We want to sell a single-seat electric craft that takes off and lands vertically on four tilting ducted fans, with no wing. The buyers are display pilots and test teams who fly short hops from a paved yard. Plan on 12 a year. It carries one pilot of 90 kg. I need at least 4 minutes of hover on a charge, and the speed goal in forward flight is 320 km/h. Turning the fans from hover to forward flight should take no more than 4 seconds, and if the tilt power fails the fans have to stay at the angle they had.

It travels in a closed trailer, so keep it within 4.7 m long and 2.15 m wide, ready to fly. Empty mass has to stay under 330 kg. Pilots will drop it now and then, so it must take a landing at 1.8 m/s of sink without damage. It stands outdoors and will see light rain. With the key off, nobody working around it should be able to touch anything live. A complete fan unit has to come off with hand tools.

On money, aim for a build cost below €180,000 each, with no more than €50,000 tied up in tooling for the whole craft. At these numbers we'd never earn back expensive moulds. How and where things get made is up to you.

# The design

**What the hover asks of each fan**

I size for 390 kg: about 300 kg empty, plus the pilot. Each fan then lifts 390 × 9.81 / 4 = 956 N in hover. I allow 1,320 N at peak for control.

The blades sweep 0.142 m² between a 450 mm tip circle and a 148 mm root. The ideal power of a ducted fan is T^1.5 / √(4ρA), here about 35 kW. The hover current brings each drive 44 kW, of which about 41 kW reach the shaft (47 N·m at 8,300 rpm, against 50 rated), so the fan may lose about a seventh. That is tight, and a thrust stand has to prove it.

Eight modules of 173 V and 14 Ah hold 19.4 kWh. Using 80% of it at 176 kW (690 V, 255 A) gives 5.3 minutes.

**Layout choices**

The hull is a teardrop 4,200 mm long. The ducts stand beside its narrow ends, 2,560 mm apart fore and aft, with their fan axes 700 mm from the centre line.

| Choice | Taken | Alternative | Why it loses |
|---|---|---|---|
| Duct size | 512 mm across | 631 mm, filling the trailer's width | Its swing passes 56 mm above the floor. The legs sink 90 mm, so it could not turn on spent legs. |
| Battery | two packs, 93 kg of modules | a third pack | 299 + 46 = 345 kg, over the limit |
| Tilt drive | one per fan | one per fan pair | 2 × 115 = 230 N·m, against the reducer's 137 rated |
| Place of the drive | in the hull, turning a tube | at the arm's tip | The reducer is 147 mm across; the arm fairing's tip is 76 mm deep. |
| Hull skin | formed ABS | carbon laminate | Lighter, but moulds and lay-up hours work against the cost aim. |

With the tilt axes 400 mm up, the duct's rear edge swings on a radius of 292 mm. It clears the floor by 108 mm, or 18 mm with the legs pushed home.

**Turning a fan that also lifts like a wing**

In forward flight the ducts carry the craft. Their lift acts near a quarter of the 350 mm chord, 107.5 mm ahead of the tilt axis: 956 N × 0.1075 m = 103 N·m. For a pod of 25 kg I allow a mass centre 50 mm off the axis, which adds 12 N·m.

| Tilt axis | Needed | Given |
|---|---|---|
| Torque | 115 N·m | 137 rated, 372 peak |
| Speed | 90° in 4 s | 30°/s, 800 rpm at the motor through 160:1 |
| Holding without power | 115 N·m | 372, the reducer's peak; the brake alone would hold 4 N·m × 160 = 640 N·m |

The reducer must see torque only. The steel tube therefore runs in two 40 × 62 bearings 212 mm apart, and a hexagon with 0.08 mm of play takes the drive. Peak thrust acts 284 mm outboard of the outer bearing: 375 N·m there, and 3.1 kN on that bearing. In bending, the weakest section is the 36 mm waist, where 354 N·m / 2,900 mm³ = 122 MPa. The notch at its sharp shoulder and the fatigue life are still to be worked out.

The tube's 28 mm bore comes from the cables. Four power feeds and two signal cables make a bundle 25.4 mm wide.

**Keeping 2 mm at the blade tips**

The tips run at 225 mm radius in a track milled to 227 mm. A plain plastic ring would not stay round under the duct's lift. The duct is therefore a 2.5 mm PA6 skin filled with rigid foam, 29 mm thick at the throat. Three struts with selected shims centre it, and the fourth, inboard, carries the pod. How far heat, cold and damp move the PA6 must still be set against the 2 mm.

The motor drives the fan directly. Eight blades sit in slots in the hub, shut in by a ring. I estimate a pull of 11 kN per blade at 9,800 rpm, to be proved in a spin test. The tip section's 26° pitch advances 0.70 m a turn, or 115 m/s at that speed. This leaves some bite at 89 m/s (320 km/h).

**Landing on four legs**

I take 2 m/s. The energy is ½ × 390 × 2² + 390 × 9.81 × 0.09 = 1,124 J, or 3.1 kN average per leg over 90 mm. The bought oleo struts are rated at 3.7 kN for this, which makes 3.9 g.

The rear legs stand 113 mm outboard of the keel beams' middle: 418 N·m on a 50 × 90 × 4 box. At the keel window only floor and roof remain, 86 mm apart. Each carries 4.9 kN, or 33 MPa between its screw holes.

**Cutting off the packs with the key**

Every battery module has its own contactor and fuse, and the pack poles are touch-proof. A small auxiliary battery closes the contactors when the key turns. Each pack is a sealed case, open only through two necks in the belly. Cooling air and any cell gas pass there. The power boxes and tilt driver boards hang under decks, away from boots and rain.

Each fan inverter has two lanes with separate feeds, so one failed lane does not stop a fan. It does force a prompt landing: one winding peaks at 70 / 2 = 35 N·m, and 47 are needed. To stay level, the fan diagonally opposite must drop to 35 too and the other two rise to 59, above their 50 rated but within their peak of 70. This is still to be tested. The cables twist through the 110° of tilt along some 465 mm of liner and tube.

**Making twelve a year**

Cheap formers, printing and cut sheet keep tooling down.

| Pieces | Material | Process | What it asks of the shape |
|---|---|---|---|
| Hull shells, hatches | ABS, 3 mm | thermoformed, routed | open halves, split at the waist |
| Nose, tail, arm and spar fairings | PA12 | powder printed | fit the powder bed |
| Ducts | PA6, foam | rotomoulded, track milled | 2° draft from the throat |
| Canopy | acrylic | thermoformed | one open bubble |
| Bulkheads, latch rails | plywood, 9 mm | laser cut | flat, slots for the beams |
| Battery cases, seat, decks | aluminium 5052, 6061 | laser, bent, some welded | constant sheet, open bends |
| Keel beams | 6061 | extruded, drilled | 6 mm flanges to tap |
| Motor and tilt motor housings | 6061 | turned, milled | round |
| Arm housings, hubs, sockets | 7075 | turned, milled | round, with flats |
| Blades | 7075 | milled | solid, two hands |
| Tilt tubes, fan shafts | 42CrMo4 | turned, milled | bar stock |

Reducers, motors, inverters, brakes, bearings, legs, battery modules and gas springs are bought.

**Assembly, and getting back in**

1. Build the tilt drives on the bench and slide them into the cross beams.
2. Join the front axle to the keel beams, thread on the gear beams and bulkheads, then close with the rear axle.
3. Fit packs, decks, legs, seat and controls.
4. Bond the upper shells and screw on the lower ones.
5. Hang the canopy, then slide each pod on to its tube.

A pod comes off after a hull hatch is opened, its cables are unlatched from their plug and three M6 screws are out. A tilt drive takes longer: pods, fairings, landing pads and lower shell come off, and the axle is drawn off the keel beams.

**Check against the brief**

| Target | Verdict |
|---|---|
| 12 a year | not shown: the processes suit small runs, but the shop hours per craft, with 32 milled blades in each, or 64 with the second fans called for below, have to be worked out |
| 4.7 × 2.15 m | met: 4.20 × 1.91 m over the ducts |
| Empty mass under 330 kg | missed with the second fans: the budget is 260 kg, but these plastics and metal blades bring about 299 kg, and four more fans like the present ones add 4 × (9.2 for motor and inverter + about 7 for housing, shaft, hub and blades) = 65 kg, 364 kg in all; to be weighed |
| 90 kg pilot | met: included in the 390 kg |
| 4 min of hover | 5.3 min worked out at 390 kg, but only 5.3 × (390 / 454)^1.5 = 4.2 min with the weight of the second fans; to be tested |
| 320 km/h | to be tested |
| Changeover within 4 s | 3 s for 90° at the drive's speed; the air's torque on a duct part-way round is to be tested |
| Fans hold without power | spring-applied brakes hold the worked-out load; the air's torque on a duct part-way round is to be tested |
| 1.8 m/s landing | sized for 2 m/s; to be drop tested |
| Outdoors, light rain | to be tested, also with the painted plastics in sun and heat |
| Nothing live with the key off | module contactors cut off the packs, but a discharge circuit for the inverters' capacitors is not specified yet and must be added; to be tested |
| Fan unit off with hand tools | met: hatch screws, six cables and three M6 screws |
| €180,000 build, €50,000 tooling | not costed; formed ABS, printed fairings and laser-cut frames serve it, but parts, labour and moulds must be priced before release |

The weak spots are my trade-offs. The model still has one fan in each duct, and lacks the second fans and the weight saving called for here:

- **Loss of a fan:** the craft cannot hover on three, and there is no wing or parachute. Before a pilot flies it, each duct must get two fans, each with its own motor and inverter, and tests at full weight must show that the craft still hovers when any one of them fails. Their power, cables, tilt torque and room above the floor have to be worked out, and at least 34 kg saved elsewhere to stay under the mass limit.
- **Motor heat:** the fan motors run at the limit of air cooling and rely on short flights. Each inverter therefore reads the thermistors in its motor's windings, and the display calls the pilot down, by a flashing screen and a tone in the headset, at a temperature that leaves time to land. Before a pilot flies it, hover tests with 90 kg of ballast and nobody aboard have to set that temperature and prove the warning.
- **Lift at speed:** at 320 km/h each duct needs a lift coefficient of 956 / (4,840 × 0.512 × 0.35) = 1.1, which is high for a ring. This stays open: the duct's stall and drag have to be measured in a wind tunnel, and its chord lengthened if it stalls.
- **Weight:** laminate shells would win back part of the 104 kg over budget, at a higher price.

design.py (build123d, millimetres) builds the pieces and their assembly, and ends with product, the parts list, where each made piece names the folder of its shop programs. Its other words: bodies: what moves as one, the first standing still; joins: how the copies of a body hold; joints: a tree, each at 0 in the pose drawn; stops: copies that meet at the end of a range; loops: pins that close a linkage; couples: gears, screws, belts and cables; cables: drawn only; order: each copy with the way it comes from, and how far; show: about six seconds of the product at work; carries: the load of its use; yearly: how many are made in a year; spec: the ratings, loads, sizes and flows of such a product; drives: what moves each axis; tools: tool points with their payload; balances: it walks, flies, swims or balances; tolerances: datums, sizes and fits that matter, by piece. Part 1 of 5:

FILE: design.py
"""A single-seat, wingless electric aircraft with four tilting ducted fans.

The nose points to -y and port is +x. Hull pieces have their origin at the nose, on the waist.
Pieces of a tilt drive lie along z, measured outboard from the centre line; pieces of a pod lie
along z, measured aft from the tilt axis, with x pointing inboard.
"""
from collections import defaultdict
from functools import cache
from math import acos, atan, cos, degrees, exp, hypot, pi, radians, sin, sqrt, tan

from build123d import *


# ---- Layout
LENGTH = 4200
FRONT_LINE, TILT_SPACING = 600, 2560
REAR_LINE = FRONT_LINE + TILT_SPACING
FAN_OFFSET = 700  # centre line to fan axis
AXIS_HEIGHT = 400  # tilt axes above the floor: a duct swings 110 clear of it, and 20 with the legs pushed home
AXIS_DROP = 50  # tilt axes below the waist
WAIST = AXIS_HEIGHT + AXIS_DROP
TILT_RANGE = 110
BOND, BUTT = 0.1, 0.18  # bond lines under the shells and between their edges

# ---- Hull: station, half width, height above the waist, depth below it
HULL = [(0, 0, 0, 0), (60, 82, 68, 52), (200, 158, 143, 98), (400, 230, 208, 142), (800, 338, 297, 204),
        (1300, 420, 370, 250), (1900, 455, 403, 275), (2400, 441, 388, 263), (2900, 368, 322, 213),
        (3300, 260, 232, 153), (3750, 136, 120, 85), (LENGTH, 22, 20, 18)]
SKIN = 3
NOSE_SEAM, TAIL_SEAM = 170, 3985
MID_SEAM, DECK_SEAM = 1840, 2600  # the shells are parted over two bulkheads to fit the former and the router's table
CAP_WALL, SPIGOT, TAIL_TIP = 2.5, 20, 24
SEAM_GROOVE = (1.2, 0.7)  # width and depth: the waist seam runs on round the nose and along the tail
BELLY_HATCH = (300, 840, 65)  # first and last station, half width
SERVICE_HATCH = (2680, 2910, -75)  # first and last station, height of its side seams
HATCH_GAP = 1
TAB_LENGTH, TAB_WIDTH, TAB_THICK, TAB_SCREW = 44, 20, 6, 11
# Tabs bonded inside the upper shells bridge the waist seam; the lower shells lie against them, and come off after their screws
FORE_TABS, AFT_TABS = (330, 700, 980, 1250, 1520, 1780), (1900, 2200, 2500, 2780, 3050, 3420)
SEAM_TAB, SEAM_CROWN, SEAM_LEAN = (22, 6.5), (160, 72), 6  # width and thickness; radii above and below the waist; lean of the screw
NOTCH_WIDTH, NOTCH_D = 71, 76  # the arm housings drop into the lower shells

# ---- Cockpit: the sill is level, and rises at both ends round these knees
SILL, SILL_RISE = 85, 33
FRONT_KNEE, FRONT_KNEE_R = 325, 200
REAR_KNEE, REAR_KNEE_R = 2140, 900
SILL_START = FRONT_KNEE + FRONT_KNEE_R * tan(radians(SILL_RISE / 2))
SILL_END = REAR_KNEE - REAR_KNEE_R * tan(radians(SILL_RISE / 2))
GLAZING = 3.5  # a bead of elastic polyurethane inside its edge bonds it to the frame and takes up their growth; that bead is left out
# Rings along the sill: underside above the sill line, thickness, set-in from the skin, width
SILL_FRAME, CANOPY_SEAL, CANOPY_FRAME = (-4, 3, 0, 25), (-1, 3, 4, 8), (1, 5, 0, 22)  # the latches squeeze the foam from 3 to 2
RING_SLIT = 0.5  # the rings butt at their front tips, so that they can be rolled; the seal's ends are glued together
EDGE_BREAK = 0.4  # hands meet the sill frame and the canopy frame: their free edges are broken by this
SHELL_EDGE = SILL_FRAME[0] - BOND
CANOPY_EDGE = CANOPY_FRAME[0] + CANOPY_FRAME[1] + BOND
FRAME_REAR_BAND, FRAME_LUG = 72, 18  # the canopy frame widens by these for hinges and latches
LIFT_LIP = (1370, 10)  # station and reach of the lips that it is lifted by from outside

# ---- Canopy hinge and latches
PIVOT, CANOPY_RANGE = (2700, 235), 70
HINGE_X, HINGE_THICK, HINGE_BORE = 220, 8, 10.1
NECK_R, NECK_WIDTH, NECK_ANGLE = 236, 32, 240
HINGE_FOOT = (2450, 2516)  # along the sill
HINGE_SCREWS = (2464, 2500)
STRUT_LEVER, STRUT_ANCHOR, STRUT_X = 110, (2765, -70), 239.9  # the gas springs give 98 N m shut and 72 open; the canopy asks 127 and 42, so it stays down and stays up
SPACER, COLLAR = (8.2, 14, 5.8), (6.2, 14, 5)  # bore, diameter, length
STOP_LEVER, LEG_WIDTH = 75, 36
BRACKET_THICK, BRACKET_BEND, BRACKET_HEIGHT, BRACKET_FOOT, BRACKET_LEVEL = 4, 10, 284, 38, 145
BRACKET_BOLTS = (26, 125)  # from the web, and either way from the level of its middle
LATCH_Y, LATCH_Z, LATCH_RANGE = 1500, 45, 60  # a spindle through each side of the hull, with a handle outside and a hooked lever inside
RAIL_X, RAIL_SLANT, RAIL_FOOT, RAIL_TENON = 409.5, 3.5, 20, (28, 56)  # the rail under the sill: its middle at the latch, its lower edge, its tenons
LATCH_BARREL, LATCH_FLATS, LATCH_SQUARE = 22, 20, 8  # the usual faces of a quarter-turn latch
LATCH_BOSS, LATCH_HOLE, LATCH_GRIP, LATCH_THICK = (28, 22), 29, 14.5, 6  # the grip runs from the rail's outer face to the lever
HOOK_ARM, HOOK_NOSE, HOOK_NOTCH, LEVER_GRIP = 18, 14, 52, (70, 16, -45)  # the grip's length, width and angle

# ---- Arm fairings: distance from the centre line, lead, trail, top and bottom about the tilt axis
ARM_TIP, FAIRING_WALL, FAIRING_GAP = 432, 2, 0.6
PILLAR_AT, PILLAR_D, PILLAR_FLOOR = 62, 14, 6  # a screw down this hollow pillar holds a fairing to its keel fitting
FRONT_ARM = [(170, 248, 222, 66, 50), (235, 220, 200, 62, 48), (295, 202, 178, 55, 44),
             (340, 193, 163, 43, 40), (386, 186, 154, 39, 38), (ARM_TIP, 182, 150, 38, 38)]
REAR_ARM = [(170, 262, 250, 66, 50), (235, 246, 218, 63, 48), (295, 226, 186, 57, 45),
            (340, 206, 166, 48, 41), (386, 189, 154, 40, 38), (ARM_TIP, 182, 150, 38, 38)]

# ---- Frame
KEEL_WIDTH, KEEL_HEIGHT, KEEL_WALL, KEEL_FLANGE = 24, 80, 2, 6  # an extrusion whose flanges are thick enough to tap
KEEL_IN = 205
KEEL_X, KEEL_OUT = KEEL_IN + KEEL_WIDTH / 2, KEEL_IN + KEEL_WIDTH
KEEL_TOP = -AXIS_DROP + KEEL_HEIGHT / 2
KEEL_SETBACK, TONGUE, KEEL_BOLTS = 75, 110, (100, 165)  # from the tilt line
FITTING_THICK, FITTING_R, FITTING_FLAT, FITTING_PCD = 19.6, 50, 42, 84
PLY = 9
FOOT_BULKHEAD, KNEE_BULKHEAD, SEAT_BULKHEAD, CABIN_BULKHEAD, AFT_BULKHEAD = 880, 1385, MID_SEAM, DECK_SEAM, 2960
HORN = 55  # the three forward bulkheads rise this wide beside the skin, and carry the sill
LANE = (226, -118, 44, 34)  # the cables run fore and aft under the keel beams, through windows of this place and size

# ---- Landing gear
# Four oleo legs on two box beams. At 2 m/s, 390 kg bring 1120 J: 3.7 kN a leg over its stroke, 3.9 g.
# The feet meet the floor first up to 13 degrees of pitch and 16 of roll.
FRONT_GEAR, REAR_GEAR = (845, 262), (2635, 330)  # station, and the legs' distance from the centre line
GEAR_WIDTH, GEAR_HEIGHT, GEAR_WALL, GEAR_OVERHANG, GEAR_SCREWS, GEAR_RELIEF = 50, 90, 4, 30, 24, 5
GEAR_SHIM = GEAR_HEIGHT - 2 * GEAR_WALL - KEEL_HEIGHT  # chosen to fill the room between a keel beam and the box's roof
GEAR_WINDOW, GEAR_WINDOW_PITCH, TIE_ACCESS = (108, 64, 16), 126, 20  # the webs are opened between the keel beams, and the floor under the ties' nuts
GEAR_BOTTOM = KEEL_TOP - KEEL_HEIGHT - GEAR_WALL
GEAR_TOP = GEAR_BOTTOM + GEAR_HEIGHT
LEG_D, LEG_COLLAR, LEG_ROD, LEG_STROKE, LEG_GUIDE, LEG_HOLE, PAD_D, PAD_HEIGHT = 36, (50, 5), 25, 90, 110, 40, 40, 30

# ---- Battery packs
# Each is a welded case with a sealed lid, open only to the air under the belly: that enters by one neck, passes through the modules,
# and is drawn out of the other by a fan. Cell gas leaves the same way. Five minutes of hover (6 kW a pack, 60 W/K) warm the cells by 34 K.
PACK_SHEET = 1.5
PACKS = (1133, 2335)
PACK_LENGTH, PACK_HALF, PACK_BOTTOM, PACK_SCREWS, END_FLANGE = 486, 202, -149, 190, 17
SUMP_MOUTH, SUMP_HALF, SUMP_BOTTOM = 150, 80, -185
AIR_NECK, AIR_WALL, AIR_AT, AIR_PROUD = 140, 2, 120, 4  # diameter, wall, distance from the pack's middle, and how far it passes the skin
COOLER_BORE, COOLER_DEPTH, COOLER_SCREWS = 122, 38, (90, 210, 330)
MODULE, TERMINAL_Z, TERMINAL_HIGH, POLE = (98, 420, 138), -125, 3, (18, 46)
MODULE_PITCH = MODULE[0] + BOND
BUS_WIDTH, BUS_THICK = 25, 3

# ---- Decks and electrics
DECK = 3  # the power boxes and the tilt driver boards hang under the decks, away from boots and rain
FRONT_BAY, REAR_BAY, DECK_SPAN, DECK_SCREWS = 760, 2855, (-64, 58), (-45, 40)  # the middle of each; from there, toward the cabin
POWER_BOX, POWER_BOX_SCREWS, POD_PLUG, POD_PLUG_X = (160, 104, 135), (110, 86), (26, 30, 36), 14
CONVERTER, CONVERTER_AT, CONVERTER_SCREWS = (70, 110, 32), (75, 130), 90
AUX_BATTERY, AUX_X, AUX_SCREWS = (70, 110, 30), 142, 90  # it stands on the rear deck, and closes the contactors when the key is turned
COVER, COVER_LEVEL, COVER_WINDOW, COVER_SCREWS = (368, 196, 1.5), 122, (300, 176), (340, 136)  # the way to the rear deck
BOARD, BOARD_LIFT = 1.6, 10
DRIVER_BOARD, FLIGHT_BOARD, BOARD_INSET = (110, 90), (50, 76), 4.5
DRIVER_X, FLIGHT_PITCH = 142, 55
CONSOLE, CONSOLE_SCREWS = (1470, 1750, 375), (1485, 1535, 1673, 1735)  # first and last station, outer edge
DISPLAY_AT, STOP_AT, KEY_AT, STICK_AT, CHARGE_AT = (300, 1540), (330, 1650), (330, 1712), (-310, 1600), (-330, 1712)
DISPLAY, DISPLAY_SCREWS, STICK_SCREWS, STOP_GUARD = (130, 100, 22), (100, 70), 44, (60, 42)

# ---- Seat: the line through the middle of its pan
SHEET, SEAT_HALF, HEAD_HALF, SEAT_BEND, RECLINE = 2, 190, 105, 10, 29
SEAT_FLOOR, SEAT_HEEL, SEAT_END = -224, 1660, CABIN_BULKHEAD - PLY / 2 - SHEET / 2  # low enough for a pilot of 1.75 m
SEAT_LINE = [(1391, KEEL_TOP + 1), (1425, KEEL_TOP + 1), (1545, SEAT_FLOOR), (SEAT_HEEL, SEAT_FLOOR),
             (SEAT_END, SEAT_FLOOR + (SEAT_END - SEAT_HEEL) * tan(radians(RECLINE))), (SEAT_END, 332)]
SEAT_EAR, SEAT_BOLTS = 26, [(30, 316), (80, 316)]
CRADLE_Y, CRADLE_WIDTH, CRADLE_SCREWS = 1604, 100, 60
THIGH_CUSHION, SEAT_CUSHION, BACK_CUSHION, HEADREST, BACK_BOARD = (14, 190), (11, 109), (40, 570), (620, 790), (20, 1050)  # from and to, along their panels
CUSHION, SEAT_PAD, HEAD_PAD, BOLSTER, BOARD_WIDTH = 50, 30, 65, 55, 160
WEBBING, SHOULDER_X, SHOULDER_AT, CROTCH_AT, LAP_AT = 50, 60, 593, 211, (-8, 62)
# Ties take the shoulder straps' pull to the rear gear beam, and plates the lap belt's to the keel beams: 2.9 and 4.3 kN each at 16 g
TIE_WIDTH, TIE_THICK, TIE_BEND, LAP_PLATE, LAP_BOLTS = 25, 3, 5, 3, (1680, 1800)
LAP_SLEEVE = (8.2, 12, KEEL_WIDTH)  # bore, diameter, length: the plates' bolts are drawn up on these, not on the keel's webs

# ---- Tilt drive, outboard from the centre line
REDUCER_SEAT = 155
RED_OD, RED_FLANGE, RED_PCD, RED_SCREWS, RED_BODY, RED_DEPTH = 147, 11, 132, 12, 115, 32.5
RED_OUT, RED_OUT_D, RED_OUT_PCD, RED_SHAFT, RED_BORE = 25, 97, 72, 44, 36
RED_IN, RED_IN_D, RED_IN_PCD, RED_PILOT, RATIO = -39.5, 54, 45, (58, 3), 160
BEAM_OD, BEAM_FLANGE, BEAM_WINDOW = 121, 10, (80, 50)
TILT_STACK, TILT_STACK_LENGTH, TILT_STATOR_D, TILT_ROTOR_BORE = 86, 23, 85, 51
CARTRIDGE_END, CARTRIDGE_SCREW, CARTRIDGE_WAIST = 70, 77, (84, 116, 93)
LEAD_R, LEAD_SLOT = 38, 8  # the motor's lead runs inboard at this radius, through slots in its housing and the brake
SLEEVE_END, BRAKE_D, BRAKE_PCD, BRAKE_LENGTH, BRAKE_HUB, BRAKE_DISC = 66, 100, 92, 24, (52, 6.5), (66, 4)
ARM_FLANGE, ARM_OD, ARM_WAIST, BELL_END, BELL_WALL = 8, 70, (232, 404, 64), 207, 10  # a waist: from, to, diameter
TUBE_D, TUBE_BORE, TUBE_HEX, TUBE_START, TUBE_END, TUBE_WAIST = 40, 28, 36, 182, 585, (216, 404, 36)
HEX_PLAY, HEX_BAND = 0.08, 0.02  # the tube's hexagon is this much under the flange's, and each flat is held to this, plus or minus
TILT_BEARING, INNER_BEARING, OUTER_BEARING, SEAL_AT = (40, 62, 12), 198, 410, 424
DRIVE_FLANGE_D, DRIVE_FLANGE_THICK, READER_AT = 84, 14, 188
LINER_D, LINER_WALL, LINER_START, LINER_GRIP, LINER_SEAT = 31.75, 1.5, 50, 28, 32

# ---- Pod, aft from the tilt axis
DUCT_LIP, DUCT_EXIT, DUCT_BORE_R, DUCT_R, DUCT_WALL = -195, 155, 227, 256, 2.5
DUCT_THROAT, DUCT_DRAFT, TRACK_STOCK = -107, 2, 1  # the mould parts at the throat, where the blades' track is then milled true
BOSS_D, BOSS_PAD_D, BOSS_PAD, PLUG_D = 50, 84, 9, 16
BLADES, BLADE_PLANE, TIP_GAP, FAN_RPM = 8, -102, 2, 9800
BLADE_RAKE = 1.2  # forward, so that its own pull takes the thrust's moment off the root
# radius, chord, pitch angle, thickness, lead of the section
BLADE = [(78.9, 39, 54, 8, 1.5), (95, 44, 50, 6.6, 3), (122, 50, 42, 5.4, 6), (149, 47, 36, 4.6, 5),
         (176, 42, 31, 3.9, 1), (203, 36, 28, 3.3, -6), (230, 28, 26, 2.6, -16)]
HUB_R, HUB_FRONT, HUB_BACK, HUB_WEB, HUB_BORE = 71, -120, -80, -100, 24
BULB_AT, BULB_D, NECK, ROOT_FILLET, ROOT_PLAY, ROOT_LENGTH = 57, 20, 12, 3, 0.05, 36
ROOT_END_PLAY = 0.15  # a root is this much shorter than its slot, so that the clamp ring always seats on the hub
PLATFORM, PLATFORM_WIDTH, BLADE_BLEND = 3, 32, 5
RING_THICK, RING_PCD, RING_SPIGOT = 8, 108, 12
SPINNER_BASE, SPINNER_WALL, SPINNER_BORE = HUB_FRONT - RING_THICK, 1.5, 137.6
SPINNER = [(70, SPINNER_BASE), (69, -190), (63, -245), (51, -300), (35, -345), (17, -378), (0, -392)]
MOTOR_R, MOTOR_FRONT, MOTOR_BACK, MOTOR_PCD = 72, -64, 112, 132
FIN_SLOT, FIN_PITCH, FIN_ROOT, AIR_NOTCH = 5, 8.5, 63, (61.5, 37, 5)  # the notches in the shields: floor, width, corner
FAN_STATOR_D, FAN_GAP_D, FAN_STACK, FAN_WINDING = 120, 86, (-36, 74), 14
STATOR_SEAT, STATOR_GROOVE = FAN_STATOR_D - 0.09, (4.2, 3.5)  # S7: the housing is shrunk on at 120 C; width and depth of the grooves that key the stator
SHIELD_THICK, SHIELD_LIP, FAN_BEARING, WAVE_SPRING = 10, 4, (25, 52, 15), (44, 51, 0.7, 2.5)  # the spring's bore, diameter, strip and fitted height
FRONT_BEARING = MOTOR_FRONT - SHIELD_THICK + SHIELD_LIP
MOTOR_END = MOTOR_BACK + SHIELD_THICK
REAR_BEARING = MOTOR_END - SHIELD_LIP - WAVE_SPRING[3] - FAN_BEARING[2]
SHAFT_D, RESOLVER_BORE, RESOLVER_PCD, KEY = 32, 12, 72, (8, 7, 20)
# The inverter sits behind its motor with 0.15 m2 of fins in the fan's stream: 26 W/K, so that hover's 880 W warm it by 34 K
INVERTER_R, INVERTER_LENGTH, INVERTER_PCD, INVERTER_FINS, INVERTER_NOSE = 60, 74, 100, (78, 1.5, 6), (106, 28, 18)  # fins: radius, thickness, degrees apart
CONE_BASE, CONE_PCD = MOTOR_END + INVERTER_LENGTH, 76
REAR_CONE = [(INVERTER_R, CONE_BASE), (54, 222), (40, 248), (20, 266), (0, 272)]
STRUT_ANGLES, STRUT_FOOT, STRUT_SHIM, STRUT_PIN_AT, TIE_ROD, TIE_THREAD = (90, 180, 270), 71, 1, 24, 185, 10
STRUT_THICK, STRUT_NOSE, STRUT_TAIL = 18, 22, 58
SOCKET_FLAT, SOCKET_D, SOCKET_BORE, SOCKET_LENGTH, SOCKET_GRIP, SOCKET_FOOT = 68, 50, 32, 92, 45, 10
SOCKET_FOOT_D, SOCKET_FOOT_FLAT, SOCKET_BOLTS, SOCKET_SCREWS = 92, 26, (35, 14), (9, 23, 37)
CABLE_RUN, SPAR_SCREW = 94, (100, 30)  # where the cables turn aft; place and seat of the screw through the spar fairing's nose
# Spar fairing: distance from the fan axis, lead, trail, half thickness, wall
SPAR_FAIRING = [(55, 48, 190, 34, 6), (110, 44, 180, 31, 3.5), (168, 39, 124, 29, 3), (238, 33, 72, 24, 3)]

UP = (Align.CENTER, Align.CENTER, Align.MIN)
DOWN = (Align.CENTER, Align.CENTER, Align.MAX)


def polar(radius, angle):
    return radius * cos(radians(angle)), radius * sin(radians(angle))


def circle_of(pcd, count, start=0):
    return [polar(pcd / 2, start + 360 * k / count) for k in range(count)]


def corners(width, length, x=0, y=0):
    return [(x + i * width / 2, y + j * length / 2) for i in (-1, 1) for j in (-1, 1)]


def outline(points, plane=Plane.XZ):
    """A sketch with straight sides; on the XZ plane, the half section (radius, z) of a turned piece."""
    with BuildSketch(plane) as sketch:
        Polygon(*points, align=None)
    return sketch.sketch


def bores(points, d, z0, z1):
    """Round bars along z, to cut holes with."""
    return [Solid.make_cylinder(d / 2, abs(z1 - z0), Plane((x, y, min(z0, z1)))) for x, y in points]


def bore(start, way, d, depth):
    return Solid.make_cylinder(d / 2, depth, Plane(origin=start, z_dir=way))


def ring(bore_d, outer_d, z0, z1):
    with BuildPart() as part:
        revolve(outline([(bore_d / 2, z0), (outer_d / 2, z0), (outer_d / 2, z1), (bore_d / 2, z1)]), Axis.Z)
    return part.part


def radial(angle, z, d, r0, r1):
    """A round bar that points away from the z axis."""
    return bore((*polar(r0, angle), z), (*polar(1, angle), 0), d, r1 - r0)


# ---------------------------------------------------------------- Hull


@cache
def hull_curves():
    """Natural cubic splines through the hull's rows, over the root of the station, which rounds the nose."""
    knots = [sqrt(row[0]) for row in HULL]
    step = [b - a for a, b in zip(knots, knots[1:])]
    curves = []
    for column in (1, 2, 3):
        value, bend = [row[column] for row in HULL], [0.0] * len(HULL)
        for _ in range(40):
            for i in range(1, len(HULL) - 1):
                turn = (value[i + 1] - value[i]) / step[i] - (value[i] - value[i - 1]) / step[i - 1]
                bend[i] = (6 * turn - step[i - 1] * bend[i - 1] - step[i] * bend[i + 1]) / (2 * (step[i - 1] + step[i]))
        curves.append((value, bend))
    return knots, curves


def girth(y, wall=0.0):
    """Half width, height and depth of the hull at a station, that far inside its skin."""
    if wall:
        return [v - wall * hypot(1, (q - p) / 0.2) for v, p, q in zip(girth(y), girth(y - 0.1), girth(y + 0.1))]
    knots, curves = hull_curves()
    i = min(sum(k <= sqrt(y) for k in knots), len(knots) - 1) - 1
    step = knots[i + 1] - knots[i]
    t = (sqrt(y) - knots[i]) / step
    return [(1 - t) * v[i] + t * v[i + 1] + step**2 / 6 * (((1 - t) ** 3 - 1 + t) * m[i] + (t**3 - t) * m[i + 1]) for v, m in curves]


def stations(y0, y1):
    count = max(6, round((sqrt(y1) - sqrt(y0)) / 1.6))
    return [(sqrt(y0) + (sqrt(y1) - sqrt(y0)) * k / count) ** 2 for k in range(count + 1)]


def arch(y, half, high, start=0.0):
    """Half an ellipse across the hull, above the waist or (high < 0) below it, from that far off the waist."""
    lost = degrees(pi / 2 - acos(start / abs(high)))
    plane = Plane(origin=(0, y, 0), x_dir=(1, 0, 0), z_dir=(0, -1 if high > 0 else 1, 0))
    return Edge.make_ellipse(half, abs(high), plane, lost, 180 - lost)


def half_shell(y0, y1, side, wall=SKIN, start=BUTT / 2):
    """The skin between two stations, above (side 1) or below (side -1) the waist."""
    sections = []
    for y in stations(y0, y1):
        outer, inner = (arch(y, g[0], side * g[1 if side > 0 else 2], start) for g in (girth(y), girth(y, wall)))
        sections.append(Wire([outer, Edge.make_line(outer @ 1, inner @ 1), inner, Edge.make_line(inner @ 0, outer @ 0)]))
    return Solid.make_loft(sections)


def hull_body(y0, y1, wall=0.0, rows=None):
    """The whole hull as a solid between two stations, or through rows (station, half width, height, depth)."""
    rows = rows or [(y, *girth(y, wall)) for y in stations(y0, y1)]
    return Solid.make_loft([Wire([arch(y, half, high), arch(y, half, -deep)]) for y, half, high, deep in rows])


def block(x0, x1, y0, y1, z0, z1):
    return Solid.make_box(x1 - x0, y1 - y0, z1 - z0, Plane((x0, y0, z0)))


def belly(x, y, wall=0.0):
    """The plane that touches the belly there: z points out of the hull and x aft."""
    def point(x, y):
        half, _, deep = girth(y, wall)
        return Vector(x, y, -deep * sqrt(1 - (x / half) ** 2))
    aft, across = point(x, y + 1) - point(x, y - 1), point(x + 1, y) - point(x - 1, y)
    return Plane(origin=point(x, y), x_dir=aft, z_dir=aft.cross(across))


def seat_on_belly(x, y, width, length, way=1):
    """The plane of a flat face that bridges the hollow inside of the skin."""
    skin = belly(x, y, SKIN)
    sag = min(skin.to_local_coords(belly(*at, SKIN).origin).Z for at in corners(width, length, x, y))
    return Plane(origin=skin.origin + skin.z_dir * sag, x_dir=skin.x_dir * way, z_dir=skin.z_dir)


def hatch_tabs(hatch, xs):
    """A plane for each tab of a hatch; x points into the opening."""
    return [seat_on_belly(x, y, TAB_WIDTH, TAB_LENGTH, way) for y, way in ((hatch[0], 1), (hatch[1], -1)) for x in xs]


def tab_screws(tabs):
    return [tab.location * Pos(TAB_SCREW, 0, SKIN + 0.1) for tab in tabs]


BELLY_TABS, SERVICE_TABS = hatch_tabs(BELLY_HATCH, (0,)), hatch_tabs(SERVICE_HATCH, (-140, 140))
BELLY_SCREWS, SERVICE_SCREWS = tab_screws(BELLY_TABS), tab_screws(SERVICE_TABS)
SEAM_HOLE = Pos(TAB_SCREW, 0, 0) * Rot(0, SEAM_LEAN, 0)


def seam_tabs(ys):
    """A plane for each tab on the waist seam: z points out of the hull and x down."""
    def half(y):
        return girth(y, SKIN + BOND)[0]
    return [Plane(origin=(side * half(y), y, 0), x_dir=(0, 0, -1), z_dir=(side, (half(y - 1) - half(y + 1)) / 2, 0)) for y in ys for side in (-1, 1)]


def seam_screws(ys):
    """Each lies on the axis of its tab's hole, with its head just under the skin."""
    places = []
    for tab in seam_tabs(ys):
        place = tab.location * SEAM_HOLE
        for _ in range(4):
            x, y, z = place.position
            half, _, deep = girth(y)
            place *= Pos(0, 0, (half * sqrt(1 - (z / deep) ** 2) - abs(x)) * abs(Plane(place).z_dir.X))
        places.append(place * Pos(0, 0, -0.1))
    return places


def countersink(place):
    """The hole for a countersunk M4 screw."""
    return Solid.revolve(outline([(0, -6), (2.25, -6), (2.25, -2.25), (5.5, 1), (0, 1)]).face(), 360, Axis.Z).moved(place)


def sill(along, offset=0.0, lift=0.0):
    """Station and height of a point on a line offset from the sill, lifted square to that line."""
    way, knee, radius = (-1, SILL_START, FRONT_KNEE_R) if along < SILL_START else (1, SILL_END, REAR_KNEE_R)
    past = way * (along - knee)
    if past <= 0:
        return along, SILL + offset + lift
    turn = min(past / (radius - offset), radians(SILL_RISE))
    run, arm = past - turn * (radius - offset), radius - offset - lift
    return knee + way * (arm * sin(turn) + run * cos(turn)), SILL + radius - arm * cos(turn) + run * sin(turn)


def knee_lengths(offset):
    return [(radius - offset) * radians(SILL_RISE) for radius in (FRONT_KNEE_R, REAR_KNEE_R)]


def above_sill(offset):
    """All that lies above a line offset from the sill."""
    front, rear = knee_lengths(offset)
    p = [sill(s, offset) for s in (100, SILL_START - front, SILL_START - front / 2, SILL_START, SILL_END, SILL_END + rear / 2, SILL_END + rear, 2800)]
    with BuildPart() as room:
        with BuildSketch(Plane.YZ):
            with BuildLine():
                ThreePointArc(*p[1:4])
                Line(*p[3:5])
                ThreePointArc(*p[4:7])
                Polyline(p[6], p[7], (p[0][0], p[7][1]), p[0], p[1])
            make_face()
        extrude(amount=600, both=True)
    return room.part


def skin_line(offset, wall=0.0, count=160):
    """Where a line offset from the sill meets the skin, all round: (x, length along that line)."""
    def spread(along):
        y, z = sill(along, offset)
        half, high, _ = girth(y, wall)
        return half**2 * (1 - (z / high) ** 2)
    ends = []
    for outside in (120, 2800):
        inside = 1500
        for _ in range(40):
            middle = (inside + outside) / 2
            inside, outside = (middle, outside) if spread(middle) > 0 else (inside, middle)
        ends.append(inside)
    alongs = [(sum(ends) - (ends[1] - ends[0]) * cos(2 * pi * k / count)) / 2 for k in range(count)]
    return [(sqrt(max(spread(s), 0)) * (1 if k < count / 2 else -1), s) for k, s in enumerate(alongs)]


def ring_blank(sizes):
    """The outer and the inner edge of a sill ring, laid flat."""
    under, thick, inset, width = sizes
    line = skin_line(under + thick / 2)
    outer, inner = [], []
    for before, (x, along), after in zip(line[-1:] + line, line, line[1:] + line[:1]):
        inward = Vector(before[1] - after[1], after[0] - before[0]).normalized()
        edge, deep = inset, inset + width
        if sizes == CANOPY_FRAME:
            edge -= LIFT_LIP[1] * exp(-(((along - LIFT_LIP[0]) / 70) ** 2))
            deep += FRAME_LUG * exp(-(((along - LATCH_Y) / 90) ** 2)) + FRAME_REAR_BAND / (1 + exp((2465 - along) / 22))
        outer.append((x + inward.X * edge, along + inward.Y * edge))
        inner.append((x + inward.X * deep, along + inward.Y * deep))
    return outer, inner


def ring_slit():
    return block(-RING_SLIT / 2, RING_SLIT / 2, 0, SILL_START, -10, 400)


def sill_ring(sizes):
    """A flat ring, rolled up at the two knees."""
    under, thick = sizes[:2]
    outer, inner = ring_blank(sizes)
    faces, count, run = [], len(outer), 8
    rails = [[Vector(x, *sill(along, under + thick / 2, way * thick / 2)) for x, along in edge] for edge, way in ((outer, -1), (outer, 1), (inner, 1), (inner, -1))]
    for first in range(0, count, run):
        spans = [Edge.make_spline([rail[(first + k) % count] for k in range(run + 1)], [(rail[(k + 1) % count] - rail[k - 1]) / 2 for k in (first, (first + run) % count)],
                                  parameters=list(range(run + 1)), scale=False) for rail in rails]
        faces += [Face.make_surface_from_curves(a, b) for a, b in zip(spans, spans[1:] + spans[:1])]
    return Solid(Shell(faces)).fix() - ring_slit()


def toward_cabin(line):
    return 1 if line == FRONT_LINE else -1


def pillar_station(line):
    return line + toward_cabin(line) * PILLAR_AT


def arm_notches(line):
    with BuildPart() as notches:
        with BuildSketch(Plane.YZ):
            with Locations((line, -AXIS_DROP)):
                Circle(NOTCH_D / 2)
                Rectangle(NOTCH_WIDTH, 2 * AXIS_DROP, align=(Align.CENTER, Align.MIN))
            with Locations((pillar_station(line), -AXIS_DROP)):
                Circle(PILLAR_D / 2 + 1)
        extrude(amount=500, both=True)
    return notches.part


def legs(gear):
    return [(side * gear[1], gear[0]) for side in (-1, 1)]


def necks(pack):
    """A pack's inlet and outlet."""
    return [(0, pack - AIR_AT), (0, pack + AIR_AT)]


def belly_holes(gear, pack, tabs):
    return bores(legs(gear), LEG_HOLE, -300, -50) + bores(necks(pack), AIR_NECK + 2, -300, -50) + [countersink(place) for place in seam_screws(tabs)]


def make_lower_fore_shell():
    first, last, half = BELLY_HATCH
    with BuildPart() as shell:
        add(half_shell(NOSE_SEAM + BOND, MID_SEAM - BUTT / 2, -1))
        add(arm_notches(FRONT_LINE), mode=Mode.SUBTRACT)
        with BuildSketch():
            with Locations((0, (first + last) / 2)):
                RectangleRounded(2 * half, last - first, 3)
        extrude(amount=-300, mode=Mode.SUBTRACT)
        add(belly_holes(FRONT_GEAR, PACKS[0], FORE_TABS), mode=Mode.SUBTRACT)
    return shell.part


def make_lower_aft_shell():
    first, last, height = SERVICE_HATCH
    with BuildPart() as shell:
        add(half_shell(MID_SEAM + BUTT / 2, TAIL_SEAM - BOND, -1))
        add(arm_notches(REAR_LINE), mode=Mode.SUBTRACT)
        add(block(-500, 500, first, last, -300, height), mode=Mode.SUBTRACT)
        add(belly_holes(REAR_GEAR, PACKS[1], AFT_TABS), mode=Mode.SUBTRACT)
    return shell.part


def outward(side):
    return Vector(side * cos(radians(RAIL_SLANT)), -sin(radians(RAIL_SLANT)), 0)


def rail(side):
    """The middle plane of a latch rail, from the spindle: x points aft along it and y up."""
    return Plane(origin=(side * RAIL_X, LATCH_Y, LATCH_Z), x_dir=(side * sin(radians(RAIL_SLANT)), cos(radians(RAIL_SLANT)), 0), z_dir=outward(side) * side)


def make_upper_fore_shell():
    with BuildPart() as shell:
        add(half_shell(NOSE_SEAM + BOND, MID_SEAM - BUTT / 2, 1))
        add(above_sill(SHELL_EDGE), mode=Mode.SUBTRACT)
        add([bore(rail(side).origin, outward(side), LATCH_HOLE, 40) for side in (-1, 1)], mode=Mode.SUBTRACT)
    return shell.part


def make_upper_middle_shell():
    with BuildPart() as shell:
        add(half_shell(MID_SEAM + BUTT / 2, DECK_SEAM - BUTT / 2, 1))
        add(above_sill(SHELL_EDGE), mode=Mode.SUBTRACT)
    return shell.part


def make_upper_aft_shell():
    with BuildPart() as shell:
        add(half_shell(DECK_SEAM + BUTT / 2, TAIL_SEAM - BOND, 1))
    return shell.part


def make_canopy():
    with BuildPart() as canopy:
        add(half_shell(NOSE_SEAM, DECK_SEAM, 1, GLAZING))
        add(above_sill(CANOPY_EDGE), mode=Mode.INTERSECT)
    return canopy.part


def make_belly_hatch():
    first, last, half = BELLY_HATCH
    with BuildPart() as hatch:
        add(half_shell(first + HATCH_GAP, last - HATCH_GAP, -1))
        add(block(HATCH_GAP - half, half - HATCH_GAP, 0, LENGTH, -300, 0), mode=Mode.INTERSECT)
        add([countersink(place) for place in BELLY_SCREWS], mode=Mode.SUBTRACT)
    return hatch.part


def make_service_hatch():
    first, last, height = SERVICE_HATCH
    with BuildPart() as hatch:
        add(half_shell(first + HATCH_GAP, last - HATCH_GAP, -1, start=HATCH_GAP - height))
        add([countersink(place) for place in SERVICE_SCREWS], mode=Mode.SUBTRACT)
    return hatch.part


def make_hatch_tab():
    with BuildPart() as tab:
        with BuildSketch():
            RectangleRounded(TAB_LENGTH, TAB_WIDTH, 4)
            with Locations((TAB_SCREW, 0)):
                Circle(2, mode=Mode.SUBTRACT)  # M4
        extrude(amount=-TAB_THICK)
    return tab.part


def seam_crown(x):
    """How far a seam tab's face falls back at that distance below the waist."""
    radius = SEAM_CROWN[x > 0]
    return x, sqrt(radius**2 - x**2) - radius


def make_seam_tab():
    end, (width, thick) = TAB_LENGTH / 2, SEAM_TAB
    with BuildPart() as tab:
        with BuildSketch(Plane.XZ):
            with BuildLine():
                for way in (-1, 1):
                    ThreePointArc((0, 0), seam_crown(way * end / 2), seam_crown(way * end))
                Polyline(seam_crown(end), (end, -thick), (-end, -thick), seam_crown(-end))
            make_face()
        extrude(amount=width / 2, both=True)
        add(bores([(0, 0)], 4, -2 * thick, 1)[0].moved(SEAM_HOLE), mode=Mode.SUBTRACT)  # M4
    return tab.part


def seam_groove(ys, nose=False):
    """The waist seam's line on a cap, through these stations."""
    width, depth = SEAM_GROOVE

    def beside(y, side, off):
        normal = Vector(side, (girth(y - 0.1)[0] - girth(y + 0.1)[0]) / 0.2).normalized()
        return Vector(side * girth(y)[0], y) + normal * off
    runs = [[(y, -1) for y in ys[::-1]] + [(y, 1) for y in ys]] if nose else [[(y, side) for y in ys] for side in (-1, 1)]
    with BuildPart() as groove:
        for run in runs:
            with BuildSketch():
                with BuildLine():
                    floor, air = (Spline(*[beside(*at, off) for at in run]) for off in (-depth, 2))
                    Line(floor @ 0, air @ 0)
                    Line(floor @ 1, air @ 1)
                make_face()
            extrude(amount=width / 2, both=True)
    return groove.part


def make_nose_cap():
    lap = SKIN + BOND
    with BuildPart() as cap:
        add(hull_body(0.1, NOSE_SEAM))
        add(hull_body(NOSE_SEAM - 6, NOSE_SEAM + SPIGOT, lap))
        room = [(y, *girth(y, CAP_WALL + (lap - 0.5) * (y / NOSE_SEAM) ** 2 * (NOSE_SEAM / max(y, NOSE_SEAM)) ** 2)) for y in stations(6, NOSE_SEAM + SPIGOT + 1)]
        add(hull_body(0, 0, rows=room), mode=Mode.SUBTRACT)
        add(seam_groove(stations(1, NOSE_SEAM + 2), nose=True), mode=Mode.SUBTRACT)
    return cap.part


def make_tail_cone():
    lap, tip = SKIN + BOND, LENGTH - TAIL_TIP
    with BuildPart() as cone:
        add(hull_body(TAIL_SEAM, tip))
        dome = [(tip + TAIL_TIP * sin(radians(a)), cos(radians(a))) for a in (0, 14, 28, 42, 56, 70, 83)]
        add(hull_body(0, 0, rows=[(y, *(v * share for v in girth(y))) for y, share in dome]))
        add(hull_body(TAIL_SEAM - SPIGOT, TAIL_SEAM + 6, lap))
        add(hull_body(TAIL_SEAM - SPIGOT - 1, tip - 2, lap + 2), mode=Mode.SUBTRACT)
        add(seam_groove(stations(TAIL_SEAM - 2, tip - 3)), mode=Mode.SUBTRACT)
    return cone.part


def arm_section(x, line, lead, trail, top, bottom):
    """A thick wing section, fullest at the tilt axis."""
    points = []
    for k in range(24):
        c, s = cos(pi * k / 12), sin(pi * k / 12)
        points.append((x, line + c * (trail if c > 0 else lead), -AXIS_DROP + s * (top if s > 0 else bottom) * (1 - (0.4 if c > 0 else 0.1) * c * c)))
    return Wire([Edge.make_spline(points, periodic=True, parameters=list(range(25)))])


def fairing_place(line):
    """A fairing's own axes are slanted, so that its chord lies across the corners of the powder bed."""
    return Pos(0, line, -AXIS_DROP) * Rot(45, 0, 0)


@cache
def arm_fairing(line):
    rows = FRONT_ARM if line == FRONT_LINE else REAR_ARM
    wall = FAIRING_WALL
    room = [(x - wall, lead - 3 * wall, trail - 6 * wall, top - wall - (x < 350), bottom - wall) for x, lead, trail, top, bottom in rows]
    with BuildPart() as fairing:
        add(Solid.make_loft([arm_section(x, line, *sizes) for x, *sizes in rows]))
        add(Solid.make_loft([arm_section(x, line, *sizes) for x, *sizes in room]), mode=Mode.SUBTRACT)
        add(hull_body(line - 330, line + 330, -FAIRING_GAP), mode=Mode.SUBTRACT)
        add(bore((ARM_TIP - 2.5, line, -AXIS_DROP), (1, 0, 0), ARM_OD + 0.4, 5), mode=Mode.SUBTRACT)
        foot = Vector(BELL_END + FITTING_THICK, pillar_station(line), -AXIS_DROP)
        add(bore(foot, (1, 0, 0), PILLAR_D, ARM_TIP - foot.X - 1))
        add([bore(foot, (1, 0, 0), 5.5, 10), bore(foot + (PILLAR_FLOOR, 0, 0), (1, 0, 0), PILLAR_D - 4, ARM_TIP)], mode=Mode.SUBTRACT)
    with BuildPart() as slanted:
        add(fairing_place(line).inverse() * fairing.part.solid())
    return slanted.part


def make_front_port_fairing():
    return arm_fairing(FRONT_LINE)


def make_front_starboard_fairing():
    return mirror(arm_fairing(FRONT_LINE), Plane.YZ)


def make_rear_port_fairing():
    return arm_fairing(REAR_LINE)


def make_rear_starboard_fairing():
    return mirror(arm_fairing(REAR_LINE), Plane.YZ)


# ---------------------------------------------------------------- Canopy frame, hinges and latches

FRAME_MIDDLE = CANOPY_FRAME[0] + CANOPY_FRAME[1] / 2
HINGE_MIDDLE = HINGE_X + HINGE_THICK / 2
SILL_NORMAL = Vector(0, -sin(radians(SILL_RISE)), cos(radians(SILL_RISE)))
STRUT_PIN = tuple(p + v for p, v in zip(PIVOT, polar(STRUT_LEVER, NECK_ANGLE)))
OPEN_ANGLE = NECK_ANGLE - CANOPY_RANGE
CANOPY_STOP = tuple(map(sum, zip(PIVOT, polar(STOP_LEVER, OPEN_ANGLE), polar(LEG_WIDTH / 2 + 6.5, OPEN_ANGLE - 90))))  # the head of an M8 screw


def frame_top(x, along):
    return Vector(x, *sill(along, FRAME_MIDDLE, CANOPY_FRAME[1] / 2))


def make_sill_frame():
    with BuildPart() as frame:
        add(sill_ring(SILL_FRAME))
    return frame.part


def make_canopy_seal():
    with BuildPart() as seal:
        add(sill_ring(CANOPY_SEAL))
    return seal.part


def latch_section(play):
    with BuildSketch() as section:
        Circle(LATCH_BARREL / 2 + play)
        Rectangle(LATCH_FLATS + 2 * play, 2 * LATCH_BARREL, mode=Mode.INTERSECT)
    return section.sketch


def hook_notch(side):
    """The hook swings up through this notch in the frame's lug, and over the lug's end."""
    corner, back = rail(side).origin - outward(side) * (LATCH_GRIP - PLY / 2 - 1.5), rail(side).x_dir * -HOOK_NOTCH
    return outline([(p.X, p.Y) for p in (corner, corner + back, corner + back - outward(side) * 30, corner - outward(side) * 30)][::side], Plane.XY)


def make_canopy_frame():
    with BuildPart() as frame:
        add(sill_ring(CANOPY_FRAME))
        add([bore(frame_top(side * HINGE_MIDDLE, along) + SILL_NORMAL, -SILL_NORMAL, 5.5, 8) for side in (-1, 1) for along in HINGE_SCREWS], mode=Mode.SUBTRACT)
        for side in (-1, 1):
            extrude(Pos(0, 0, SILL) * hook_notch(side), amount=8, both=True, mode=Mode.SUBTRACT)
    return frame.part


def hinge_foot(along, below=0.0):
    """A point under the canopy frame, measured from the pivot."""
    y, z = sill(along, FRAME_MIDDLE, -CANOPY_FRAME[1] / 2 - below)
    return y - PIVOT[0], z - PIVOT[1]


def make_hinge_arm():
    """A goose neck that reaches under the deck to the canopy frame; x points aft and y up."""
    middle = NECK_R + NECK_WIDTH / 2
    with BuildPart() as arm:
        with BuildSketch() as plate:
            SlotArc(Edge.make_circle(middle, start_angle=175, end_angle=NECK_ANGLE), NECK_WIDTH)
            SlotCenterPoint(polar(middle / 2, NECK_ANGLE), (0, 0), LEG_WIDTH)
            Polygon(hinge_foot(HINGE_FOOT[1]), hinge_foot(HINGE_FOOT[0]), hinge_foot(HINGE_FOOT[0], 22),
                    polar(NECK_R + NECK_WIDTH - 2, 186), polar(NECK_R + 2, 186), align=None)
            with Locations((0, 0)):
                Circle(HINGE_BORE / 2, mode=Mode.SUBTRACT)
            with Locations(polar(STRUT_LEVER, NECK_ANGLE)):
                Circle(3, mode=Mode.SUBTRACT)  # M6, for the gas strut
        extrude(amount=HINGE_THICK)
        add([bore((*hinge_foot(along), HINGE_THICK / 2), (-SILL_NORMAL.Y, -SILL_NORMAL.Z, 0), 5, 14) for along in HINGE_SCREWS], mode=Mode.SUBTRACT)
    return arm.part


def folded(line, thick, radius, plane):
    """The edge of a sheet that is folded along a line through its middle, with that inner radius."""
    points = [Vector(p) for p in line]
    ways = [(b - a).normalized() for a, b in zip(points, points[1:])]
    pairs = list(zip(ways[:1] + ways, ways + ways[-1:]))
    mitres = [Vector(-u.Y - v.Y, u.X + v.X) * (thick / 2 / (1 + u.dot(v))) for u, v in pairs]
    with BuildSketch(plane) as edge:
        Polygon(*[p - m for p, m in zip(points, mitres)], *[p + m for p, m in zip(points, mitres)][::-1], align=None)
        for point, mitre, (u, v) in list(zip(points, mitres, pairs))[1:-1]:
            inward = mitre * (1 if u.cross(v).Z > 0 else -1)
            fillet(edge.vertices().sort_by_distance(point + inward)[0], radius)
            fillet(edge.vertices().sort_by_distance(point - inward)[0], radius + thick)
    return edge.sketch


BRACKET_FACE = CABIN_BULKHEAD + PLY / 2
BRACKET_REACH = PIVOT[0] - BRACKET_FACE + 18
BRACKET_LINE = [(-BRACKET_FOOT, BRACKET_THICK / 2), (-BRACKET_THICK / 2, BRACKET_THICK / 2), (-BRACKET_THICK / 2, BRACKET_REACH)]


def make_port_hinge_bracket():
    """A gusset on the cabin bulkhead: its foot lies on y = 0, the outer face of its web on x = 0."""
    half, pivot = BRACKET_HEIGHT / 2, PIVOT[1] - BRACKET_LEVEL
    with BuildPart() as bracket:
        extrude(folded(BRACKET_LINE, BRACKET_THICK, BRACKET_BEND, Plane.XY), amount=half, both=True)
        web = [(0, -half), (28, -half), (BRACKET_REACH, pivot - 14), (BRACKET_REACH, pivot + 14), (44, half), (0, half)]
        extrude(outline(web, Plane.YZ), amount=BRACKET_FOOT, both=True, mode=Mode.INTERSECT)
        add([bore((-BRACKET_BOLTS[0], 0, way * BRACKET_BOLTS[1]), (0, 1, 0), 6.6, BRACKET_THICK) for way in (-1, 1)], mode=Mode.SUBTRACT)
        add([bore((0, y - BRACKET_FACE, z - BRACKET_LEVEL), (-1, 0, 0), 8.2, BRACKET_THICK) for y, z in (PIVOT, CANOPY_STOP)], mode=Mode.SUBTRACT)
    return bracket.part


def make_starboard_hinge_bracket():
    return mirror(make_port_hinge_bracket(), Plane.XY)


def make_latch_lever():
    """Its nose rides up the lead-in on to the canopy frame's lug, and ends at dead centre over the spindle; x points aft and y up."""
    lug, (length, width, angle) = SILL + sum(CANOPY_FRAME[:2]) - LATCH_Z, LEVER_GRIP
    with BuildPart() as lever:
        with BuildSketch():
            Circle(HOOK_ARM / 2 + 4)
            SlotCenterPoint(polar(length / 2, angle), (0, 0), width)
            Polygon((-0.5, 0), (-0.5, lug), (HOOK_NOSE - 5, lug), (HOOK_NOSE, lug + 2), (HOOK_NOSE, lug + 7), (0, lug + 14),
                    (-HOOK_ARM, lug + 8), (-HOOK_ARM, 12), (-HOOK_ARM / 2, 0), align=None)
            Rectangle(LATCH_SQUARE + 0.2, LATCH_SQUARE + 0.2, mode=Mode.SUBTRACT)
        extrude(amount=LATCH_THICK)
    return lever.part


def rail_x(y):
    return RAIL_X + (y - LATCH_Y) * tan(radians(RAIL_SLANT))


def make_latch_rail():
    """Tenoned into two bulkheads, it carries the sill and takes the latch's pull; x points aft from the spindle and y up."""
    def span(y0, y1, z0, z1, less):
        u0, u1 = ((y - LATCH_Y) / cos(radians(RAIL_SLANT)) for y in (y0, y1))
        return Pos((u0 + u1) / 2, (z0 + z1) / 2 - LATCH_Z) * Rectangle(u1 - u0 - less, z1 - z0)
    body = span(KNEE_BULKHEAD + PLY / 2, SEAT_BULKHEAD - PLY / 2, RAIL_FOOT, SILL + SHELL_EDGE, PLY * tan(radians(RAIL_SLANT)))
    tenons = span(KNEE_BULKHEAD - PLY / 2, SEAT_BULKHEAD + PLY / 2, *RAIL_TENON, 0)
    with BuildPart() as board:
        with BuildSketch():
            add([body, tenons])
            add(latch_section(0.2), mode=Mode.SUBTRACT)
        extrude(amount=PLY)
    return board.part


def make_spacer():
    return ring(*SPACER[:2], 0, SPACER[2])


def make_collar():
    return ring(*COLLAR[:2], 0, COLLAR[2])


# ---------------------------------------------------------------- Pod


def duct_bore(z):
    """The radius of the bore as it leaves the mould."""
    return DUCT_BORE_R - TRACK_STOCK + abs(z - DUCT_THROAT) * tan(radians(DUCT_DRAFT))


TRACK = [DUCT_THROAT + way * TRACK_STOCK / tan(radians(DUCT_DRAFT)) for way in (-1, 1)]


def duct_section(wall):
    """A ring wing: round lip, throat and a slight diffuser."""
    lip, edge, slant = 12, 8, cos(radians(DUCT_DRAFT))
    nose, tail = (duct_bore(DUCT_LIP + lip) + lip / slant, DUCT_LIP + lip), (duct_bore(DUCT_EXIT - edge) + edge / slant, DUCT_EXIT - edge)
    throat, crown = (duct_bore(DUCT_THROAT) + wall / slant, DUCT_THROAT), DUCT_R - wall
    with BuildSketch(Plane.XZ) as section:
        with BuildLine():
            front = CenterArc(nose, lip - wall, 180 + DUCT_DRAFT, 175 - DUCT_DRAFT)
            back = CenterArc(tail, edge - wall, 5, 175 - DUCT_DRAFT)
            Polyline(front @ 0, throat, back @ 1)
            Spline(front @ 1, (crown, DUCT_THROAT), tangents=[front % 1, (0, 1)])
            Line((crown, DUCT_THROAT), (crown, 40))
            Spline((crown, 40), back @ 0, tangents=[(0, 1), back % 0])
        make_face()
    return section.sketch


def make_duct():
    with BuildPart() as duct:
        revolve(duct_section(0), Axis.Z)
        revolve(duct_section(DUCT_WALL), Axis.Z, mode=Mode.SUBTRACT)
        add(bores([(0, 0)], 2 * DUCT_BORE_R, DUCT_LIP, DUCT_EXIT), mode=Mode.SUBTRACT)
        add(radial(0, 0, BOSS_D, DUCT_BORE_R - 5, DUCT_R + 1), mode=Mode.SUBTRACT)
        add([radial(a, 0, 6.6, DUCT_BORE_R, duct_bore(0) + 5) for a in STRUT_ANGLES], mode=Mode.SUBTRACT)
        add([radial(a, 0, PLUG_D, DUCT_R - 6, DUCT_R + 1) for a in STRUT_ANGLES], mode=Mode.SUBTRACT)
    return duct.part


def make_duct_core():
    """Rigid foam ties the skins together, so that the track stays round under the ring's lift.
    It is poured in through the boss's hole; that hole and the wells for the nuts are then cleared."""
    with BuildPart() as core:
        revolve(duct_section(DUCT_WALL), Axis.Z)
        add([radial(0, 0, BOSS_D, DUCT_BORE_R, DUCT_R), *(radial(a, 0, PLUG_D, DUCT_BORE_R, DUCT_R) for a in STRUT_ANGLES)], mode=Mode.SUBTRACT)
    return core.part

def make_duct_boss():
    """The hard point through the duct's wall, with its flared pad; it lies along x."""
    face = DUCT_R + BOSS_PAD
    with BuildPart() as boss:
        revolve(outline([(DUCT_R - 5, TUBE_D / 2), (face, TUBE_D / 2), (face, ARM_OD / 2), (DUCT_R - 2, BOSS_PAD_D / 2), (DUCT_R - 5, BOSS_PAD_D / 2)], Plane.XY), Axis.X)
        Cylinder(DUCT_R + BOND, 200, mode=Mode.SUBTRACT)
        add(radial(0, 0, BOSS_D - 0.4, duct_bore(0), DUCT_R + 2))
        add(radial(0, 0, TUBE_D + 0.3, DUCT_BORE_R, face), mode=Mode.SUBTRACT)
    return boss.part


def blade_section(radius, chord, pitch, thick, lead, swell=0.0):
    """A cambered section with a blunt trailing edge; the blade moves toward +y. The blend's sections are swollen."""
    along, across = Vector(0, -cos(radians(pitch)), sin(radians(pitch))), Vector(0, -sin(radians(pitch)), -cos(radians(pitch)))
    middle, edge = Vector(radius, lead, BLADE_PLANE - (radius - HUB_R) * tan(radians(BLADE_RAKE))), []
    for k in range(-8, 9):
        t = 1 - cos(pi * k / 16)
        half = 5 * thick * (0.297 * sqrt(t) - 0.126 * t - 0.352 * t**2 + 0.284 * t**3 - 0.103 * t**4) + 0.5 * t
        edge.append(middle + along * (t - 0.5) * chord + across * (0.16 * chord * t * (1 - t) - 0.02 * chord + (half if k > 0 else -half)))
    ways = [(b - a).normalized() for a, b in zip(edge[:1] + edge, edge[1:] + edge[-1:])]
    points = [p + way.cross(along.cross(across)) * -swell for p, way in zip(edge, ways)]
    points[0], points[-1] = points[0] + along * swell, points[-1] + along * swell
    return Wire([Edge.make_spline(points, parameters=list(range(17))), Edge.make_line(points[-1], points[0])])


def blade_blend():
    """The fillet between the aerofoil and its platform."""
    radius, *sizes = BLADE[0]
    return Solid.make_loft([blade_section(radius - BLADE_BLEND * sin(radians(a)), *sizes, BLADE_BLEND * (1 - cos(radians(a)))) for a in (84, 63, 42, 21, 0)])


def root_section(play):
    """The bulb, neck and platform of a blade's root, that much smaller than its slot in the hub."""
    with BuildSketch() as root:
        with Locations((BULB_AT, 0)):
            Rectangle(HUB_R + PLATFORM - BULB_AT, PLATFORM_WIDTH, align=(Align.MIN, Align.CENTER))
        Circle(HUB_R + play, mode=Mode.SUBTRACT)
        with Locations((BULB_AT, 0)):
            Circle(BULB_D / 2 - play)
            Rectangle(HUB_R + 1 - BULB_AT, NECK - 2 * play, align=(Align.MIN, Align.CENTER))
        fillet(root.vertices().filter_by(lambda v: abs(abs(v.Y) - NECK / 2 + play) < 1e-4), ROOT_FILLET + play)
    return root.sketch


@cache
def make_starboard_blade():
    """The hand of the front starboard and the rear port fan. At full speed it pulls 11 kN: 42 MPa at its foot and 27 in its neck, against a fatigue limit of 160."""
    with BuildPart() as blade:
        add(blade_blend())
        add(block(0, DUCT_R, -PLATFORM_WIDTH / 2, PLATFORM_WIDTH / 2, HUB_FRONT, HUB_FRONT + ROOT_LENGTH - ROOT_END_PLAY), mode=Mode.INTERSECT)
        add(Solid.make_loft([blade_section(*row) for row in BLADE]))
        with Locations((0, 0, BLADE_PLANE)):
            Cylinder(DUCT_BORE_R - TIP_GAP, 100, mode=Mode.INTERSECT)
        extrude(Plane.XY.offset(HUB_FRONT) * root_section(ROOT_PLAY), amount=ROOT_LENGTH - ROOT_END_PLAY)
    return blade.part


def make_port_blade():
    """The hand of the front port and the rear starboard fan."""
    return mirror(make_starboard_blade(), Plane.XZ)


def bullet(rows, wall=0.0):
    """The half section of a round-tipped cone through (radius, z) rows, that far inside it."""
    way = 1 if rows[-1][1] > rows[0][1] else -1
    curve = Edge.make_spline([(r, z) for r, z in rows], [(-0.01, way), (-1, 0)])
    points = [curve @ (k / 12) + Vector(-(curve % (k / 12)).Y, (curve % (k / 12)).X) * wall * way for k in range(13)]
    points[0] = Vector(points[0].X, rows[0][1])
    with BuildSketch(Plane.XZ) as section:
        with BuildLine():
            Spline(*points, tangents=[(-0.01, way), (-1, 0)])
            Polyline(points[-1], (0, rows[0][1]), points[0])
        make_face()
    return section.sketch


SPINNER_SCREWS, SPINNER_SCREW_Z = (45, 135, 225, 315), SPINNER_BASE - RING_SPIGOT / 2


def make_spinner():
    """Spun, and bored at its mouth to centre on the clamp ring."""
    with BuildPart() as spinner:
        revolve(bullet(SPINNER), Axis.Z)
        revolve(bullet(SPINNER, SPINNER_WALL), Axis.Z, mode=Mode.SUBTRACT)
        add(bores([(0, 0)], SPINNER_BORE, SPINNER_BASE, SPINNER_BASE - RING_SPIGOT - 1), mode=Mode.SUBTRACT)
        add([radial(a, SPINNER_SCREW_Z, 4.5, 60, 75) for a in SPINNER_SCREWS], mode=Mode.SUBTRACT)
    return spinner.part


CONE_SCREWS, CONE_FLANGE = circle_of(CONE_PCD, 3), 4


def make_rear_cone():
    with BuildPart() as cone:
        revolve(bullet(REAR_CONE), Axis.Z)
        revolve(bullet(REAR_CONE, 2), Axis.Z, mode=Mode.SUBTRACT)
        with BuildSketch(Plane.XY.offset(CONE_BASE)):
            with PolarLocations(CONE_PCD / 2 + 7, 3):
                RectangleRounded(28, 14, 3)
        extrude(amount=CONE_FLANGE)
        add(bores(CONE_SCREWS, 4.5, CONE_BASE, CONE_BASE + CONE_FLANGE), mode=Mode.SUBTRACT)
        add(bores(CONE_SCREWS, 9, CONE_BASE + CONE_FLANGE, REAR_CONE[-1][1]), mode=Mode.SUBTRACT)
    return cone.part


def spar_section(x, lead, trail, half):
    points = [(x, half * sin(pi * k / 12), cos(pi * k / 12) * (trail if cos(pi * k / 12) > 0 else lead)) for k in range(24)]
    return Wire([Edge.make_spline(points, periodic=True, parameters=list(range(25)))])


def make_spar_fairing():
    """The inboard strut: it covers the tilt tube, its socket and the inverter's cables."""
    at, seat = SPAR_SCREW
    with BuildPart() as fairing:
        add(Solid.make_loft([spar_section(*row[:4]) for row in SPAR_FAIRING]))
        add(Solid.make_loft([spar_section(x + (x - 145) / 90, lead - wall, trail - wall - 3, half - wall) for x, lead, trail, half, wall in SPAR_FAIRING]), mode=Mode.SUBTRACT)
        revolve(outline([(MOTOR_R + BOND, -60), *((duct_bore(z) - STRUT_SHIM, z) for z in (-60, CONE_BASE)), (MOTOR_R + BOND, CONE_BASE)]), Axis.Z, mode=Mode.INTERSECT)
        add(block(0, SOCKET_FLAT + SOCKET_FOOT + 7, -40, 40, -60, SOCKET_FOOT_D / 2 + 1), mode=Mode.SUBTRACT)
        add(bores([(at, 0)], 12, -42, -SOCKET_D / 2))
        add(bores([(at, 0)], 4.5, -seat, 0) + bores([(at, 0)], 8, -60, -seat), mode=Mode.SUBTRACT)
        add([bore((SOCKET_FLAT + SOCKET_LENGTH - at, 0, 30), (0, 0, 1), 11.5, 170) for at in SOCKET_SCREWS], mode=Mode.SUBTRACT)
    return fairing.part


STRUT_LENGTH = round(sqrt(duct_bore(0) ** 2 - (STRUT_THICK / 2) ** 2) - STRUT_FOOT - STRUT_SHIM - 0.01, 2)
STRUT_TIP = Pos(0, 0, STRUT_LENGTH) * Rot(0, -DUCT_DRAFT, 0)


def strut_section():
    """The extruded section of a strut, with ports for its tie rod and pin; x points aft."""
    side = [(-STRUT_NOSE * cos(radians(a)), STRUT_THICK / 2 * sin(radians(a))) for a in range(0, 90, 10)]
    side += [(STRUT_TAIL * k / 8, STRUT_THICK / 2 - (STRUT_THICK / 2 - 1) * (k / 8) ** 2) for k in range(9)]
    ports = [[(x + u, v) for u, v in circle_of(d, 24)] for x, d in ((0, 6.6), (STRUT_PIN_AT, 4.3))]
    voids = [[(6, -6.4), (19, -5.8), (19, 5.8), (6, 6.4)], [(-17, -2.6), (-6, -6.2), (-6, 6.2), (-17, 2.6)], [(29, -4.7), (44, -2.1), (44, 2.1), (29, 4.7)]]
    return side + [(x, -y) for x, y in side[:0:-1]], ports + voids


def strut_face(hollow):
    edge, holes = strut_section()
    with BuildSketch() as section:
        with BuildLine():
            Line(Spline(*edge[18:], *edge[:18]) @ 1, edge[18])
        make_face()
        Circle(3.3, mode=Mode.SUBTRACT)
        with Locations((STRUT_PIN_AT, 0)):
            Circle(2.15, mode=Mode.SUBTRACT)
        for void in holes[2:] if hollow else []:
            Polygon(*void, align=None, mode=Mode.SUBTRACT)
    return section.sketch


def make_strut():
    """Its tip is mitred to the duct's draft."""
    with BuildPart() as strut:
        extrude(strut_face(True), amount=STRUT_LENGTH + 5, dir=(0, 0, 1))
        split(bisect_by=Plane(STRUT_TIP), keep=Keep.BOTTOM)
    return strut.part


def make_strut_shim():
    """Chosen from 0.5 to 1.5 thick for each strut, so that the duct's track is round and centred on the blades."""
    return plate(strut_face(False), STRUT_SHIM)
